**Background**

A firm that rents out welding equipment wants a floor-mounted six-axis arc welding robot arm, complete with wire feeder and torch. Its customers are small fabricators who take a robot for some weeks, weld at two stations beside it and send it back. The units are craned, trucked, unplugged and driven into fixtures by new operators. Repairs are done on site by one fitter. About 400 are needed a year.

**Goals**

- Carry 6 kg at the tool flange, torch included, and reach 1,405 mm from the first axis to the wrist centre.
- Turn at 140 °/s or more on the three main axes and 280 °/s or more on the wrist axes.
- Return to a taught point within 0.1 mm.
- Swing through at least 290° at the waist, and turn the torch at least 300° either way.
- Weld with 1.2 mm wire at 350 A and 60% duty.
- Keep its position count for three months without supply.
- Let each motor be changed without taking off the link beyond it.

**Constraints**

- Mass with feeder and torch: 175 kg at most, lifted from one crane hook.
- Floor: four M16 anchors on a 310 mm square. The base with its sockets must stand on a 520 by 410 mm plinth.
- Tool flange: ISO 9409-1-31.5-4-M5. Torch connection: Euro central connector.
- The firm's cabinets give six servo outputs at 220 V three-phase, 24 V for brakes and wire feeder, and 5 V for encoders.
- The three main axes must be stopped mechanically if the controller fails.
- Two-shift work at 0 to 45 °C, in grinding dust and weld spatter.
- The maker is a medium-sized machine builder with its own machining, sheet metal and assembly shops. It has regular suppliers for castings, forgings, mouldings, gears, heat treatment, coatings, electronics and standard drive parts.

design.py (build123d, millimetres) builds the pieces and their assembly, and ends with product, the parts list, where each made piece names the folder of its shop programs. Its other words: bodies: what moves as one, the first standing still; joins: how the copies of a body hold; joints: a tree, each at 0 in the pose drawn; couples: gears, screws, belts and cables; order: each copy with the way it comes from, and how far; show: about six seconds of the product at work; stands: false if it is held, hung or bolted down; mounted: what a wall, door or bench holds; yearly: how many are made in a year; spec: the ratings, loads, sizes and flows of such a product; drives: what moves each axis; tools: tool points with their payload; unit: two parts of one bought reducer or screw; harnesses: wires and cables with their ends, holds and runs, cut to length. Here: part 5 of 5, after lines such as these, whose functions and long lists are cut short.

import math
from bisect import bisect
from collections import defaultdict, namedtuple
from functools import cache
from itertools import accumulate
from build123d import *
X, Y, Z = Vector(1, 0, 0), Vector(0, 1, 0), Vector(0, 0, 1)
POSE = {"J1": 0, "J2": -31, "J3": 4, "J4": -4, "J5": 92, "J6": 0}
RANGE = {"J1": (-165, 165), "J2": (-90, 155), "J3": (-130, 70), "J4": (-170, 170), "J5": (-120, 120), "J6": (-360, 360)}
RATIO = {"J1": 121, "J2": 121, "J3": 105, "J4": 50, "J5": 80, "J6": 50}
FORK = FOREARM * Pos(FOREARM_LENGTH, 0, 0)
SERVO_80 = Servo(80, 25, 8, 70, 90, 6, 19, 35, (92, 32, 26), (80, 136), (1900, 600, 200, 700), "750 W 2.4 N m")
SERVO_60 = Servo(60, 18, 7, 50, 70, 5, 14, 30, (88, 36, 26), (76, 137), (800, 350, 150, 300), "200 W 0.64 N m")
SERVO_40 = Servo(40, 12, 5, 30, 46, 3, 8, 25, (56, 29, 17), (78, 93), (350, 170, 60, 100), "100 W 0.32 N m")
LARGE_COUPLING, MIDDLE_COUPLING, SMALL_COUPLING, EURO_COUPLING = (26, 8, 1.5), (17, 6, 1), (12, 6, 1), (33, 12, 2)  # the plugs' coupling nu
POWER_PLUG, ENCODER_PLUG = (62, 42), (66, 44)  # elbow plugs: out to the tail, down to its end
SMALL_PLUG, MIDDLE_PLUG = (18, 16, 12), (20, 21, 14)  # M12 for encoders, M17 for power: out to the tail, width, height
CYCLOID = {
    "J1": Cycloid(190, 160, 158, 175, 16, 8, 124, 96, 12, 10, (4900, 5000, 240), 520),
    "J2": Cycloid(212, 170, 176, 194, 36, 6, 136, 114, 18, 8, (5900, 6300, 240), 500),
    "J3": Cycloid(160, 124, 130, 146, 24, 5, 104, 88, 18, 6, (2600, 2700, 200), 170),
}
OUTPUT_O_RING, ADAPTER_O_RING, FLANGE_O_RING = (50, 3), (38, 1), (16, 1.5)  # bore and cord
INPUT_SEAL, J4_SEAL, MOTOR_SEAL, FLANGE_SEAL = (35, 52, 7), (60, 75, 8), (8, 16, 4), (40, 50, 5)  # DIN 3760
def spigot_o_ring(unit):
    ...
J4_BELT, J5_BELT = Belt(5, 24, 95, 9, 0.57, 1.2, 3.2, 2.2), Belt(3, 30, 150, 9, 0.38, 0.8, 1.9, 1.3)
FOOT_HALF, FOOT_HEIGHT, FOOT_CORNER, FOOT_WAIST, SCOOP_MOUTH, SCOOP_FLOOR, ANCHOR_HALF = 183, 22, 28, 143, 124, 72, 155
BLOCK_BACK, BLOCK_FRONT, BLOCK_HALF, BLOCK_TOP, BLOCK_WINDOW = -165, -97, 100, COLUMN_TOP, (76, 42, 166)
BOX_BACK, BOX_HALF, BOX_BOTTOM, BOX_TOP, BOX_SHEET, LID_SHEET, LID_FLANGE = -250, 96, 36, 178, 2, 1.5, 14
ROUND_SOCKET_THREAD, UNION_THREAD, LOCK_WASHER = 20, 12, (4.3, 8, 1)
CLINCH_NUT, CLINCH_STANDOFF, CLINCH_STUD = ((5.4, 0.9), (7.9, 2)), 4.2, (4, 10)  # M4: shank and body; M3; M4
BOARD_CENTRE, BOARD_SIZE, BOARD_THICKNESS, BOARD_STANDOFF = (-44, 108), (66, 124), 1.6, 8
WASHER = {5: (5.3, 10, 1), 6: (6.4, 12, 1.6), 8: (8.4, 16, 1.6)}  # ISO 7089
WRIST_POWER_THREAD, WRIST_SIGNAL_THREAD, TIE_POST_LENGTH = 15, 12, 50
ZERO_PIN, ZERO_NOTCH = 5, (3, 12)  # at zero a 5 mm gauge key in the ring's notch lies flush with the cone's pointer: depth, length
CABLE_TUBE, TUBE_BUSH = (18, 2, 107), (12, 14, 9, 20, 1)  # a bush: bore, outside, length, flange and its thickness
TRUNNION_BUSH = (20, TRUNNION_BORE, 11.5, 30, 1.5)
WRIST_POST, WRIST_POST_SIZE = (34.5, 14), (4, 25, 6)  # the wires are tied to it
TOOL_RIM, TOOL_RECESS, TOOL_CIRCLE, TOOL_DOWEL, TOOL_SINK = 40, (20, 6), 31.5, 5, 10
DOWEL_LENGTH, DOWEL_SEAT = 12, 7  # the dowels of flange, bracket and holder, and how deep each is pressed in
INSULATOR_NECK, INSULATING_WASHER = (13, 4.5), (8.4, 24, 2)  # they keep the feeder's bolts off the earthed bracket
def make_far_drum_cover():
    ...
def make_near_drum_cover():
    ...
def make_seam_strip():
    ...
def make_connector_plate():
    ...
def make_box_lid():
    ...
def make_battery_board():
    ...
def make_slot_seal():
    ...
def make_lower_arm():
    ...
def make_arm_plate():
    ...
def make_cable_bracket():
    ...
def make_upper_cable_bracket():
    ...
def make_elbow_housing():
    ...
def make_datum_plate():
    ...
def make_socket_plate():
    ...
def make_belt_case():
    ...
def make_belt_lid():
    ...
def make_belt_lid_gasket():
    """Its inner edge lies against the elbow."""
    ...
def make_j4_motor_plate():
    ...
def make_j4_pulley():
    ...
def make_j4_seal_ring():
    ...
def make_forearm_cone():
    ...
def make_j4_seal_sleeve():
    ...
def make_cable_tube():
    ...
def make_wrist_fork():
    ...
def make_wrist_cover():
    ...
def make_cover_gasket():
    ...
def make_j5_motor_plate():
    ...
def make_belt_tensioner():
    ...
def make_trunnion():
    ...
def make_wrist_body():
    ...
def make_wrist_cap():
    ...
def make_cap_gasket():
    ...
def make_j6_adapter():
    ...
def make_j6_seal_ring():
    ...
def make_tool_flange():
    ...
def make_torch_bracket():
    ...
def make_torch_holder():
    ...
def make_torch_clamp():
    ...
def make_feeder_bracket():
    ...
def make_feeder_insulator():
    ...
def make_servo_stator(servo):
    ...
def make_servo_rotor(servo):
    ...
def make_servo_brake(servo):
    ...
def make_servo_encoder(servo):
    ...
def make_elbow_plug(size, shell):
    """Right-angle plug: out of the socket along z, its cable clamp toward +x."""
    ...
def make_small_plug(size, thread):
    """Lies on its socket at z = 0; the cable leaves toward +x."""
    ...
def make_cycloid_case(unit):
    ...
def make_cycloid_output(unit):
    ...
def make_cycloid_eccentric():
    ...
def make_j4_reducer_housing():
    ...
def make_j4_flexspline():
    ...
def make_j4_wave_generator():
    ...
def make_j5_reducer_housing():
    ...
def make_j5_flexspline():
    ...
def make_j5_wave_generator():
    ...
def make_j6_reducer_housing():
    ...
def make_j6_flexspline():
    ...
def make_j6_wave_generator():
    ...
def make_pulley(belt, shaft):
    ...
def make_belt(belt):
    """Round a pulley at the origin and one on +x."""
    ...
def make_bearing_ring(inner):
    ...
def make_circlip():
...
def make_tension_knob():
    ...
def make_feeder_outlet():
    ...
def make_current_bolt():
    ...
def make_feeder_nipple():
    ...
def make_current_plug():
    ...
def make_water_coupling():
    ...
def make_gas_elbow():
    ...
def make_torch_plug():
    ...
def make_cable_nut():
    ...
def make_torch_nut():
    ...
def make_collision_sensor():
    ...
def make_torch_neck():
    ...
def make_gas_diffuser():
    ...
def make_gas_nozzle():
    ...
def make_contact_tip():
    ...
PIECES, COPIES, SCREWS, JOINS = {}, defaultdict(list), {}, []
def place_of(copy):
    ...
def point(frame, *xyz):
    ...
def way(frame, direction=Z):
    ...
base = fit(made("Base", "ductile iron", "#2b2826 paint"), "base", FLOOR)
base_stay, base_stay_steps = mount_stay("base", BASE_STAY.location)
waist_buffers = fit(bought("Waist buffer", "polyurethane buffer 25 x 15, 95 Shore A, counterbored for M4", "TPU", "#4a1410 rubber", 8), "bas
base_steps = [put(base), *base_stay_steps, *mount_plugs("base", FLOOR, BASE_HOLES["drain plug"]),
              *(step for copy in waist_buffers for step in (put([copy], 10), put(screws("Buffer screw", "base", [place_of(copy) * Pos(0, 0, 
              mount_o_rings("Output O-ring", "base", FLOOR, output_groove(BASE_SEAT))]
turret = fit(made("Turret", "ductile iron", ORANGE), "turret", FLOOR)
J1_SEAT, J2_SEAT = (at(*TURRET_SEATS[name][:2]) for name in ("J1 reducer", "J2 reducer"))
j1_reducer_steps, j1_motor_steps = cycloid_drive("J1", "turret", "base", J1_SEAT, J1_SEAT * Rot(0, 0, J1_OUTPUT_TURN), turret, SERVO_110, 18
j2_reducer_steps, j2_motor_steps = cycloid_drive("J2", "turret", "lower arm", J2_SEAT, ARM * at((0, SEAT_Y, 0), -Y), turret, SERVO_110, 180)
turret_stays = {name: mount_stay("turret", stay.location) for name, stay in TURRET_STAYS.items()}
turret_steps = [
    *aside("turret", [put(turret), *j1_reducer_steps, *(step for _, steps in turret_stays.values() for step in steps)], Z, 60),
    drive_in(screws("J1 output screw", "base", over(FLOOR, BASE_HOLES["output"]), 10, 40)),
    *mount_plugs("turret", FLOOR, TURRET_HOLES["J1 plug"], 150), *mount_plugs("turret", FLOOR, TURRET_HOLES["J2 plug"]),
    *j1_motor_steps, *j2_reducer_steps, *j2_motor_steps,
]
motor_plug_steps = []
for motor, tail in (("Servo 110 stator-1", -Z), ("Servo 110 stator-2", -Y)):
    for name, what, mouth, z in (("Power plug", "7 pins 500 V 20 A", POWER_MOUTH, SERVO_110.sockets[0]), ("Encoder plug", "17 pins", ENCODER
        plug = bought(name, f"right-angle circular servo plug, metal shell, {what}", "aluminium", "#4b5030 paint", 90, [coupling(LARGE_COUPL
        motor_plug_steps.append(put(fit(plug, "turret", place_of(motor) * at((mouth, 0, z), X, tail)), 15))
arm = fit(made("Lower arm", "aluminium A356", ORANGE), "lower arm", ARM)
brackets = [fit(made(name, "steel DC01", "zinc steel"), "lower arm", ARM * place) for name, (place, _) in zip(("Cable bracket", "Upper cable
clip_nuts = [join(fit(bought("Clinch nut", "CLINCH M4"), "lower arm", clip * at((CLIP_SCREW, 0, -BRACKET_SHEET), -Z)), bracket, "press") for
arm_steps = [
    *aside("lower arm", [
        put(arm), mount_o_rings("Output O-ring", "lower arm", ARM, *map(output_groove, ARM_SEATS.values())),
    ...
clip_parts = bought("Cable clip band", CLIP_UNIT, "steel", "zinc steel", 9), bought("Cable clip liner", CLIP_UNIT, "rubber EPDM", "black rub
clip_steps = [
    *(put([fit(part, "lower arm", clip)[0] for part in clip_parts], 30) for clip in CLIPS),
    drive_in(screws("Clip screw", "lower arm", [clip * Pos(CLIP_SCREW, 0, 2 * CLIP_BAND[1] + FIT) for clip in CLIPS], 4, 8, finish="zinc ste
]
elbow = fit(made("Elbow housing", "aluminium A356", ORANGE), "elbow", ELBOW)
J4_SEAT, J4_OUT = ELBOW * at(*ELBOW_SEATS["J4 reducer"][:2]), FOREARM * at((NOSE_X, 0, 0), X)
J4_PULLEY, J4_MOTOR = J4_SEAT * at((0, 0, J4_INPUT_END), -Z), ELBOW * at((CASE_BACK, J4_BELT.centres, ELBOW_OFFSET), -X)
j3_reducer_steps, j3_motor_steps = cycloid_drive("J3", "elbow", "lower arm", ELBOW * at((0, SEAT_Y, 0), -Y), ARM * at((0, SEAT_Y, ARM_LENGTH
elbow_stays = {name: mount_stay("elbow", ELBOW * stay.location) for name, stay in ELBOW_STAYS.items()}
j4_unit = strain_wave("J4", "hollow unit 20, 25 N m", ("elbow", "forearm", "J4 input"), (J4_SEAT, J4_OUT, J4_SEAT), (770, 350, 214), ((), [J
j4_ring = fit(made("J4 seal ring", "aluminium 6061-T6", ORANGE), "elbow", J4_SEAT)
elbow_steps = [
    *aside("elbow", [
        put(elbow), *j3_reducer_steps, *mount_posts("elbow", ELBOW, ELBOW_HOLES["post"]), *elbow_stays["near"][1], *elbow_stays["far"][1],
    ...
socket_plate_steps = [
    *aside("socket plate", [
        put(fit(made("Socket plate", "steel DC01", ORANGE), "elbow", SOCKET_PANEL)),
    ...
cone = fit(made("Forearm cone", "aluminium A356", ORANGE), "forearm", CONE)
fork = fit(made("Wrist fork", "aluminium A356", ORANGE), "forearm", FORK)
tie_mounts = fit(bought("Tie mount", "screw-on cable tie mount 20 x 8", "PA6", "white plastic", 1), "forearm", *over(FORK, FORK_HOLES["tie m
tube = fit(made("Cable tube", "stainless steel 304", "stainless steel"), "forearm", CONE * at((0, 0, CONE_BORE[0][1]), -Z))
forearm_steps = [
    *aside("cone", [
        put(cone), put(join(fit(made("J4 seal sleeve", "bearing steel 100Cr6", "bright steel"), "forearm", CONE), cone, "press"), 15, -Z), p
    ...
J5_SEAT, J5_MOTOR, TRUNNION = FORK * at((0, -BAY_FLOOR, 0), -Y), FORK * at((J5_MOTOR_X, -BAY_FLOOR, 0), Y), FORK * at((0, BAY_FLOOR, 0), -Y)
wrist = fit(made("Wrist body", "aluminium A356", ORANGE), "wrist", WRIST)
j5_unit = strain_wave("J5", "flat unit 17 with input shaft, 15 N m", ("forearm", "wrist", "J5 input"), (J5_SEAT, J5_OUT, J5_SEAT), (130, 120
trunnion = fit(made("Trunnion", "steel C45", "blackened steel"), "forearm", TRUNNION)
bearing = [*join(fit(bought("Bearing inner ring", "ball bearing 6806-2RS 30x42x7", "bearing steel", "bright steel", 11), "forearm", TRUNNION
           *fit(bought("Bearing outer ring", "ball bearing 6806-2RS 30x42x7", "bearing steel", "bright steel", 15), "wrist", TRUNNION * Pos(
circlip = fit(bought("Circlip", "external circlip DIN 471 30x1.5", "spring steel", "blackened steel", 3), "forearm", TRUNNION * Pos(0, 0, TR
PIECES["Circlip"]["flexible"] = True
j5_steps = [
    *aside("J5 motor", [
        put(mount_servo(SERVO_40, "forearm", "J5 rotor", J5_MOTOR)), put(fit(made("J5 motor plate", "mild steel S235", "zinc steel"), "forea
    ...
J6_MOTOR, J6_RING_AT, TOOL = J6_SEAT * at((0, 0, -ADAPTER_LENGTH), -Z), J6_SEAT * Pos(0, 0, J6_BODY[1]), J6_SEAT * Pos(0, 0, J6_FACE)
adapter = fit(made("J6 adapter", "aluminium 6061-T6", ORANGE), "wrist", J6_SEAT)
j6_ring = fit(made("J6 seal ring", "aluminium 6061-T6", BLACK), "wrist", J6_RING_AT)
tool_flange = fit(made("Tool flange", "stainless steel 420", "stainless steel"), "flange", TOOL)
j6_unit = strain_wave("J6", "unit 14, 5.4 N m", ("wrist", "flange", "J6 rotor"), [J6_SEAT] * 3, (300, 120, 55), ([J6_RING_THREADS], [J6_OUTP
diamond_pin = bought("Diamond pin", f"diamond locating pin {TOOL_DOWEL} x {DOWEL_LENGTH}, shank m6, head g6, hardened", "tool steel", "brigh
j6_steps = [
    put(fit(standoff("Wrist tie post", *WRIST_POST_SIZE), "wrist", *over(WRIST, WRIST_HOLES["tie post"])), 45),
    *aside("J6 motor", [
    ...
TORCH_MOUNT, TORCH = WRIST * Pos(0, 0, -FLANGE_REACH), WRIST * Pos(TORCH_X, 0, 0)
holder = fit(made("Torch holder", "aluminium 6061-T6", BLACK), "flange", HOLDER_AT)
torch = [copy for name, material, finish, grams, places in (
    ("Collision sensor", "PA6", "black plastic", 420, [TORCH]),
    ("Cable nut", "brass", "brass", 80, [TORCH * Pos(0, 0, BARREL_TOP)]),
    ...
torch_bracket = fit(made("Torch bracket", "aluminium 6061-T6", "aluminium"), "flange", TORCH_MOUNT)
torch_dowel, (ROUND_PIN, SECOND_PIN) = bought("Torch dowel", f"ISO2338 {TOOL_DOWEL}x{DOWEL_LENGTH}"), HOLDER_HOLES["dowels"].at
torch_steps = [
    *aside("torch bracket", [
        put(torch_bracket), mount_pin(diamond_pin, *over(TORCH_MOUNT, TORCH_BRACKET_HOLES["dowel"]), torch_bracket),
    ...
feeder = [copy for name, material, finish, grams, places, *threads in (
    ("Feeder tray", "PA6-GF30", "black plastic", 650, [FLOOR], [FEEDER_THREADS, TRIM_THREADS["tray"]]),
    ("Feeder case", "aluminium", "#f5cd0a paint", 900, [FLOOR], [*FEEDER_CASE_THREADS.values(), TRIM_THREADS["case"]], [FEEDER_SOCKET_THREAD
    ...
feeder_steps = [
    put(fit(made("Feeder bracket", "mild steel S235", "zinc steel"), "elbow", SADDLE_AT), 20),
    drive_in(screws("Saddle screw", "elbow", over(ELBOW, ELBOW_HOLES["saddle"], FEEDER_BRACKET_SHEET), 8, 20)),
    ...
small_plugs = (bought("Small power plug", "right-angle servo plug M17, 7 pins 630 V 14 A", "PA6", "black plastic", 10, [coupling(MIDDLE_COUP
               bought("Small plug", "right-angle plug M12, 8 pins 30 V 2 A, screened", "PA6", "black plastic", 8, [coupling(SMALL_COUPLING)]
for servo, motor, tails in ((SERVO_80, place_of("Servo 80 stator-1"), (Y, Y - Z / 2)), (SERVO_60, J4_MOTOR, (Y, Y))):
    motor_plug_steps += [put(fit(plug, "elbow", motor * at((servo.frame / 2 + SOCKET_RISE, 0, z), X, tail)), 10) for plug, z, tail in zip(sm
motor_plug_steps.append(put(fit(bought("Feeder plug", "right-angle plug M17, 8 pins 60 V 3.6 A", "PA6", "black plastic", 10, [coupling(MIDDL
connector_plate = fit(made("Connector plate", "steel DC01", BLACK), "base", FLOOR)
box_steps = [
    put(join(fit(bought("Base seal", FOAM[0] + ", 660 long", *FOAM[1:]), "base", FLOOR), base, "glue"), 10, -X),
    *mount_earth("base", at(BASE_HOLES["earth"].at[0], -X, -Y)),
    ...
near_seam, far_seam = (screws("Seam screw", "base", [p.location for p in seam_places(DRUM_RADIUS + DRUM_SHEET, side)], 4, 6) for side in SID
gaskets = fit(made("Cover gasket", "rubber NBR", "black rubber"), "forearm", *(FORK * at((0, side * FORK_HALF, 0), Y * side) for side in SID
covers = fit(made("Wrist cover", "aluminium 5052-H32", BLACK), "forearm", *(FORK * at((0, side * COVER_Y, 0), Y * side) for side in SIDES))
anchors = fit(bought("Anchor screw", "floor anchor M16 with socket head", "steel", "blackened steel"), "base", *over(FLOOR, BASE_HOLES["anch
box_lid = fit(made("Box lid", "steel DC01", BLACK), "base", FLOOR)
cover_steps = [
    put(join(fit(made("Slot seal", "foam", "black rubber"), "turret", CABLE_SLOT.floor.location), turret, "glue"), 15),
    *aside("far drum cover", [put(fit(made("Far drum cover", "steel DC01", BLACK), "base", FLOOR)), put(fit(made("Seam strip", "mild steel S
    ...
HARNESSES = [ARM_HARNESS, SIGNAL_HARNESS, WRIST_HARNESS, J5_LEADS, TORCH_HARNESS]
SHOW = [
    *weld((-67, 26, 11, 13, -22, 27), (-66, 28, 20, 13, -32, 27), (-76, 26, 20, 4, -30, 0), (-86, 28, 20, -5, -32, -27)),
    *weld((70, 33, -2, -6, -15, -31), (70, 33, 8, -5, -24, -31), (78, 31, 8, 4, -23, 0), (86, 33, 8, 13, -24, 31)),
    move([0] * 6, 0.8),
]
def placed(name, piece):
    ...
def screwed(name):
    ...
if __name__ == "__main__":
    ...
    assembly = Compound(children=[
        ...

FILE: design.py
        *placed("Power plug", make_elbow_plug(POWER_PLUG, 25)),  # Power plug
        *placed("Encoder plug", make_elbow_plug(ENCODER_PLUG, 24)),  # Encoder plug
        *placed("Lower arm", make_lower_arm()),  # Lower arm
        *placed("Cable bracket", make_cable_bracket()),  # Cable bracket
        *placed("Upper cable bracket", make_upper_cable_bracket()),  # Upper cable bracket
        *placed("Cable clip band", make_clip_band()),  # Cable clip band
        *placed("Cable clip liner", make_clip_liner()),  # Cable clip liner
        *screwed("Clip screw"),  # Clip screw
        *placed("Arm plate", make_arm_plate()),  # Arm plate
        *screwed("Plate screw"),  # Plate screw
        *screwed("J2 output screw"),  # J2 output screw
        *placed("J2 output washer", make_washer(*WASHER[8])),  # J2 output washer
        *placed("Elbow housing", make_elbow_housing()),  # Elbow housing
        *placed("J3 reducer case", make_cycloid_case(CYCLOID["J3"])),  # J3 reducer case
        *placed("J3 reducer output", make_cycloid_output(CYCLOID["J3"])),  # J3 reducer output
        *placed("J3 reducer eccentric", make_cycloid_eccentric()),  # J3 reducer eccentric
        *placed("J3 O-ring", make_o_ring(*spigot_o_ring(CYCLOID["J3"]))),  # J3 O-ring
        *screwed("J3 case screw"),  # J3 case screw
        *placed("Servo 80 stator", make_servo_stator(SERVO_80)),  # Servo 80 stator
        *placed("Servo 80 rotor", make_servo_rotor(SERVO_80)),  # Servo 80 rotor
        *placed("Servo 80 brake", make_servo_brake(SERVO_80)),  # Servo 80 brake
        *placed("Servo 80 encoder", make_servo_encoder(SERVO_80)),  # Servo 80 encoder
        *screwed("Motor screw M6"),  # Motor screw M6
        *placed("J4 reducer housing", make_j4_reducer_housing()),  # J4 reducer housing
        *placed("J4 flexspline", make_j4_flexspline()),  # J4 flexspline
        *placed("J4 wave generator", make_j4_wave_generator()),  # J4 wave generator
        *placed("J4 seal ring", make_j4_seal_ring()),  # J4 seal ring
        *placed("Datum plate", make_datum_plate()),  # Datum plate
        *screwed("Button screw M4"),  # Button screw M4
        *placed("J4 pulley", make_j4_pulley()),  # J4 pulley
        *screwed("J4 pulley screw"),  # J4 pulley screw
        *placed("J4 seal", make_lip_seal(J4_SEAL)),  # J4 seal
        *screwed("J4 case screw"),  # J4 case screw
        *screwed("J3 output screw"),  # J3 output screw
        *placed("J3 output washer", make_washer(*WASHER[6])),  # J3 output washer
        *placed("Belt case", make_belt_case()),  # Belt case
        *placed("J4 motor plate", make_j4_motor_plate()),  # J4 motor plate
        *placed("Servo 60 stator", make_servo_stator(SERVO_60)),  # Servo 60 stator
        *placed("Servo 60 rotor", make_servo_rotor(SERVO_60)),  # Servo 60 rotor
        *placed("Servo 60 brake", make_servo_brake(SERVO_60)),  # Servo 60 brake
        *placed("Servo 60 encoder", make_servo_encoder(SERVO_60)),  # Servo 60 encoder
        *placed("J4 motor pulley", make_pulley(J4_BELT, SERVO_60.shaft)),  # J4 motor pulley
        *screwed("Pulley set screw"),  # Pulley set screw
        *screwed("Motor screw M5"),  # Motor screw M5
        *screwed("Belt case screw"),  # Belt case screw
        *placed("J4 belt", make_belt(J4_BELT)),  # J4 belt
        *placed("Socket plate", make_socket_plate()),  # Socket plate
        *placed("Wrist power socket", make_round_socket(WRIST_POWER_THREAD, 12, 3)),  # Wrist power socket
        *placed("Panel nut M15", make_nut(WRIST_POWER_THREAD, 17, 3)),  # Panel nut M15
        *placed("Panel nut M12", make_nut(WRIST_SIGNAL_THREAD, 14, 3)),  # Panel nut M12
        *placed("Wrist signal socket", make_round_socket(WRIST_SIGNAL_THREAD, 12)),  # Wrist signal socket
        *placed("Tie post", make_standoff(4, TIE_POST_LENGTH, 0)),  # Tie post
        *placed("Forearm cone", make_forearm_cone()),  # Forearm cone
        *placed("Wrist fork", make_wrist_fork()),  # Wrist fork
        *placed("Tie mount", make_tie_mount()),  # Tie mount
        *placed("Cable tube", make_cable_tube()),  # Cable tube
        *placed("Tube bush", make_bush(TUBE_BUSH)),  # Tube bush
        *placed("J4 seal sleeve", make_j4_seal_sleeve()),  # J4 seal sleeve
        *placed("Fork dowel", make_dowel(4, 12)),  # Fork dowel
        *placed("Zero pointer", make_dowel(ZERO_PIN, 26)),  # Zero pointer
        *screwed("J4 output screw"),  # J4 output screw
        *screwed("Fork screw"),  # Fork screw
        *placed("Access plug", make_access_plug()),  # Access plug
        *screwed("Button screw M3x6"),  # Button screw M3x6
        *placed("Wrist body", make_wrist_body()),  # Wrist body
        *placed("J5 reducer housing", make_j5_reducer_housing()),  # J5 reducer housing
        *placed("J5 flexspline", make_j5_flexspline()),  # J5 flexspline
        *placed("J5 wave generator", make_j5_wave_generator()),  # J5 wave generator
        *placed("Trunnion", make_trunnion()),  # Trunnion
        *placed("Trunnion bush", make_bush(TRUNNION_BUSH)),  # Trunnion bush
        *placed("Wrist tie post", make_standoff(*WRIST_POST_SIZE)),  # Wrist tie post
        *placed("Bearing inner ring", make_bearing_ring(inner=True)),  # Bearing inner ring
        *placed("Bearing outer ring", make_bearing_ring(inner=False)),  # Bearing outer ring
        *placed("Servo 40 stator", make_servo_stator(SERVO_40)),  # Servo 40 stator
        *placed("Servo 40 rotor", make_servo_rotor(SERVO_40)),  # Servo 40 rotor
        *placed("Servo 40 brake", make_servo_brake(SERVO_40)),  # Servo 40 brake
        *placed("Servo 40 encoder", make_servo_encoder(SERVO_40)),  # Servo 40 encoder
        *placed("J5 motor plate", make_j5_motor_plate()),  # J5 motor plate
        *screwed("Screw M3x10"),  # Screw M3x10
        *placed("J5 pulley", make_pulley(J5_BELT, SERVO_40.shaft)),  # J5 pulley
        *screwed("Motor plate screw"),  # Motor plate screw
        *placed("Belt tensioner", make_belt_tensioner()),  # Belt tensioner
        *screwed("Screw M3x12"),  # Screw M3x12
        *screwed("Jack screw"),  # Jack screw
        *placed("Jack nut", make_nut(3, 5.5, 2.4)),  # Jack nut
        *screwed("J5 output screw"),  # J5 output screw
        *placed("Circlip", make_circlip()),  # Circlip
        *placed("J5 belt", make_belt(J5_BELT)),  # J5 belt
        *placed("J6 adapter", make_j6_adapter()),  # J6 adapter
        *placed("J6 seal ring", make_j6_seal_ring()),  # J6 seal ring
        *placed("Tool flange", make_tool_flange()),  # Tool flange
        *placed("Motor seal", make_lip_seal(MOTOR_SEAL)),  # Motor seal
        *placed("Adapter O-ring", make_o_ring(*ADAPTER_O_RING)),  # Adapter O-ring
        *placed("Flange O-ring", make_o_ring(*FLANGE_O_RING)),  # Flange O-ring
        *placed("J6 reducer housing", make_j6_reducer_housing()),  # J6 reducer housing
        *placed("J6 flexspline", make_j6_flexspline()),  # J6 flexspline
        *placed("J6 wave generator", make_j6_wave_generator()),  # J6 wave generator
        *screwed("Wave generator screw"),  # Wave generator screw
        *screwed("Screw M3x16"),  # Screw M3x16
        *placed("Flange seal", make_lip_seal(FLANGE_SEAL)),  # Flange seal
        *placed("Diamond pin", make_diamond_pin()),  # Diamond pin
        *screwed("J6 output screw"),  # J6 output screw
        *placed("Torch holder", make_torch_holder()),  # Torch holder
        *placed("Collision sensor", make_collision_sensor()),  # Collision sensor
        *placed("Cable nut", make_cable_nut()),  # Cable nut
        *placed("Torch nut", make_torch_nut()),  # Torch nut
        *placed("Torch neck", make_torch_neck()),  # Torch neck
        *placed("Gas diffuser", make_gas_diffuser()),  # Gas diffuser
        *placed("Gas nozzle", make_gas_nozzle()),  # Gas nozzle
        *placed("Contact tip", make_contact_tip()),  # Contact tip
        *placed("Torch bracket", make_torch_bracket()),  # Torch bracket
        *screwed("Holder screw"),  # Holder screw
        *placed("Holder washer", make_washer(*WASHER[8])),  # Holder washer
        *screwed("Tool screw"),  # Tool screw
        *placed("Tool washer", make_washer(*WASHER[5])),  # Tool washer
        *placed("Torch dowel", make_dowel(TOOL_DOWEL, DOWEL_LENGTH)),  # Torch dowel
        *placed("Torch clamp", make_torch_clamp()),  # Torch clamp
        *screwed("Clamp screw"),  # Clamp screw
        *placed("Feeder tray", make_feeder_tray()),  # Feeder tray
        *placed("Feeder case", make_feeder_case()),  # Feeder case
        *placed("Feeder lid", make_feeder_lid()),  # Feeder lid
        *placed("Feed motor", make_feed_motor()),  # Feed motor
        *placed("Gas valve", make_gas_valve()),  # Gas valve
        *placed("Feed plate", make_feed_plate()),  # Feed plate
        *placed("Pressure arms", make_pressure_arms()),  # Pressure arms
        *placed("Feed roll", make_feed_roll()),  # Feed roll
        *placed("Roll guard", make_roll_guard()),  # Roll guard
        *placed("Guard knob", make_feeder_knob(5, 6)),  # Guard knob
        *placed("Arm pivot", make_feeder_knob(6, 16)),  # Arm pivot
        *placed("Tension stem", make_tension_stem()),  # Tension stem
        *placed("Tension knob", make_tension_knob()),  # Tension knob
        *placed("Feeder outlet", make_feeder_outlet()),  # Feeder outlet
        *placed("Current bolt", make_current_bolt()),  # Current bolt
        *placed("Feeder screw", make_screw("ISO4762", 5, 20)),  # Feeder screw
        *placed("Feeder trim screw", make_screw("ISO7380", 4, 6)),  # Feeder trim screw
        *placed("Feeder nipple", make_feeder_nipple()),  # Feeder nipple
        *placed("Current plug", make_current_plug()),  # Current plug
        *placed("Water supply coupling", make_water_coupling()),  # Water supply coupling
        *placed("Water return coupling", make_water_coupling()),  # Water return coupling
        *placed("Gas elbow", make_gas_elbow()),  # Gas elbow
        *placed("Feeder bracket", make_feeder_bracket()),  # Feeder bracket
        *screwed("Saddle screw"),  # Saddle screw
        *placed("Feeder insulator", make_feeder_insulator()),  # Feeder insulator
        *screwed("Feeder bolt"),  # Feeder bolt
        *placed("Insulating washer", make_washer(*INSULATING_WASHER)),  # Insulating washer
        *placed("Feeder washer", make_washer(*WASHER[8])),  # Feeder washer
        *placed("Torch plug", make_torch_plug()),  # Torch plug
        *placed("Small plug", make_small_plug(SMALL_PLUG, SMALL_COUPLING)),  # Small plug
        *placed("Small power plug", make_small_plug(MIDDLE_PLUG, MIDDLE_COUPLING)),  # Small power plug
        *placed("Feeder plug", make_small_plug(MIDDLE_PLUG, MIDDLE_COUPLING)),  # Feeder plug
        *placed("Box post", make_standoff(5, BLOCK_BACK - BOX_BACK, 9)),  # Box post
        *placed("Connector plate", make_connector_plate()),  # Connector plate
        *placed("Power socket", make_power_socket()),  # Power socket
        *placed("Signal socket", make_round_socket(ROUND_SOCKET_THREAD, 16)),  # Signal socket
        *placed("Panel nut M20", make_nut(ROUND_SOCKET_THREAD, 24, 3)),  # Panel nut M20
        *placed("Feeder socket", make_round_socket(ROUND_SOCKET_THREAD, 16)),  # Feeder socket
        *placed("Gas union", make_gas_union()),  # Gas union
        *placed("Clinch nut", make_clinch_nut()),  # Clinch nut
        *screwed("Socket screw"),  # Socket screw
        *placed("Board standoff", make_washer(3, CLINCH_STANDOFF, BOX_SHEET + BOARD_STANDOFF)),  # Board standoff
        *placed("Battery board", make_battery_board()),  # Battery board
        *placed("Earth stud", make_dowel(*CLINCH_STUD)),  # Earth stud
        *placed("Earth lug", make_earth_lug()),  # Earth lug
        *screwed("Earth screw"),  # Earth screw
        *placed("Earth lock washer", make_washer(*LOCK_WASHER)),  # Earth lock washer
        *placed("Earth nut", make_nut(4, 7, 3.2)),  # Earth nut
        *screwed("Seam screw"),  # Seam screw
        *placed("Cover gasket", make_cover_gasket()),  # Cover gasket
        *placed("Wrist cover", make_wrist_cover()),  # Wrist cover
        *placed("Anchor screw", make_screw("ISO4762", 16, FOOT_HEIGHT + 3)),  # Anchor screw
        *placed("Far drum cover", make_far_drum_cover()),  # Far drum cover
        *placed("Seam strip", make_seam_strip()),  # Seam strip
        *placed("Near drum cover", make_near_drum_cover()),  # Near drum cover
        *placed("Box lid", make_box_lid()),  # Box lid
        *placed("Lid seal", make_lid_seal()),  # Lid seal
        *placed("Base seal", make_base_seal()),  # Base seal
        *screwed("Lid screw"),  # Lid screw
        *placed("Belt lid", make_belt_lid()),  # Belt lid
        *placed("Belt lid gasket", make_belt_lid_gasket()),  # Belt lid gasket
        *screwed("Cover screw"),  # Cover screw
        *placed("Wrist cap", make_wrist_cap()),  # Wrist cap
        *placed("Cap gasket", make_cap_gasket()),  # Cap gasket
        *placed("Slot seal", make_slot_seal()),  # Slot seal
        *screwed("Cap screw"),  # Cap screw
        *placed("Anchor washer", make_washer(17, 30, 3)),  # Anchor washer
    ])

BODIES = {body: [] for body in ("base", "turret", "lower arm", "elbow", "forearm", "wrist", "flange")}
for name, copies in COPIES.items():
    for number, (body, _) in enumerate(copies, 1):
        BODIES.setdefault(body, []).append(f"{name}-{number}")


def hinge(name, on, moves, frame, axis):
    joint = {"name": name, "type": "hinge", "on": on, "moves": moves, "at": point(frame), "axis": way(frame, axis)}
    return joint | {"range": [end - POSE[name] for end in RANGE[name]]} if name in RANGE else joint


product = {
    "name": "Six-axis arc welding robot",
    "yearly": 400,
    "pieces": PIECES,
    "bodies": BODIES,
    "joins": JOINS,
    "joints": [
        hinge("J1", "base", "turret", J1_SEAT, -Z),
        hinge("J2", "turret", "lower arm", J2_SEAT, -Z),
        hinge("J3", "lower arm", "elbow", place_of("J3 reducer case-1"), -Z),
        hinge("J4", "elbow", "forearm", J4_SEAT, Z),
        hinge("J5", "forearm", "wrist", FORK, Y),
        hinge("J6", "wrist", "flange", TOOL, Z),
        hinge("J1 rotor", "turret", "J1 rotor", place_of("Servo 110 rotor-1"), Z),
        hinge("J2 rotor", "turret", "J2 rotor", place_of("Servo 110 rotor-2"), Z),
        hinge("J3 rotor", "elbow", "J3 rotor", place_of("Servo 80 rotor-1"), Z),
        hinge("J4 input", "elbow", "J4 input", J4_SEAT, Z),
        hinge("J4 rotor", "elbow", "J4 rotor", J4_MOTOR, -Z),
        hinge("J5 input", "forearm", "J5 input", J5_SEAT, -Z),
        hinge("J5 rotor", "forearm", "J5 rotor", J5_MOTOR, Z),
        hinge("J6 rotor", "wrist", "J6 rotor", J6_MOTOR, -Z),
    ],
    "couples": [
        *({"follows": f"{joint} rotor", "drive": joint, "ratio": sense * RATIO[joint], "between": [f"{joint} reducer eccentric-1", f"{joint} reducer output-1"], "unit": True}
          for joint, sense in (("J1", 1), ("J2", -1), ("J3", 1))),
        *({"follows": follower, "drive": joint, "ratio": -RATIO[joint], "between": [f"{joint} wave generator-1", f"{joint} flexspline-1"], "unit": True}
          for joint, follower in (("J4", "J4 input"), ("J5", "J5 input"), ("J6", "J6 rotor"))),
        {"follows": "J4 rotor", "drive": "J4 input", "between": ["J4 motor pulley-1", "J4 pulley-1"], "belt": "J4 belt-1"},
        {"follows": "J5 rotor", "drive": "J5 input", "between": ["J5 pulley-1", "J5 pulley-2"], "belt": "J5 belt-1"},
    ],
    "drives": [  # the lower of the reducer's rating and of motor x ratio x efficiency (0.85 cycloidal, 0.7 strain wave)
        {"joint": joint, "by": [f"Servo {frame} stator-{number}", f"Servo {frame} rotor-{number}"], "rated": rated, "peak": peak, "speed": speed, "brake": True}
        for joint, frame, number, rated, peak, speed in (("J1", 110, 1, 510, 1200, 170), ("J2", 110, 2, 500, 1200, 160), ("J3", 80, 1, 170, 410, 180),
                                                         ("J4", 60, 1, 22, 56, 320), ("J5", 40, 1, 15, 29, 320), ("J6", 40, 2, 5.4, 18, 430))
    ],
    "tools": [{"on": "Tool flange-1", "at": point(TORCH_MOUNT), "payload_kg": 6}],
    "harnesses": HARNESSES,
    "order": [*base_steps, *turret_steps, *arm_steps, *elbow_steps, *forearm_steps, *j5_steps, *j6_steps, *socket_plate_steps, *feeder_steps, *box_steps, *motor_plug_steps, *clip_steps, *cover_steps, *torch_steps],
    "show": SHOW,
    "stands": False,
    "mounted": [*base, *anchors],
    "spec": {
        "grams": 154000,
        "mates": [["Tool flange-1", "PCD 31.5"], ["Base-1", "holes 310"]],
        "loads": [{"on": "Tool flange-1", "newtons": 60, "at": point(TORCH_MOUNT)}, {"on": "Feeder bracket-1", "newtons": 150}],
    },
}
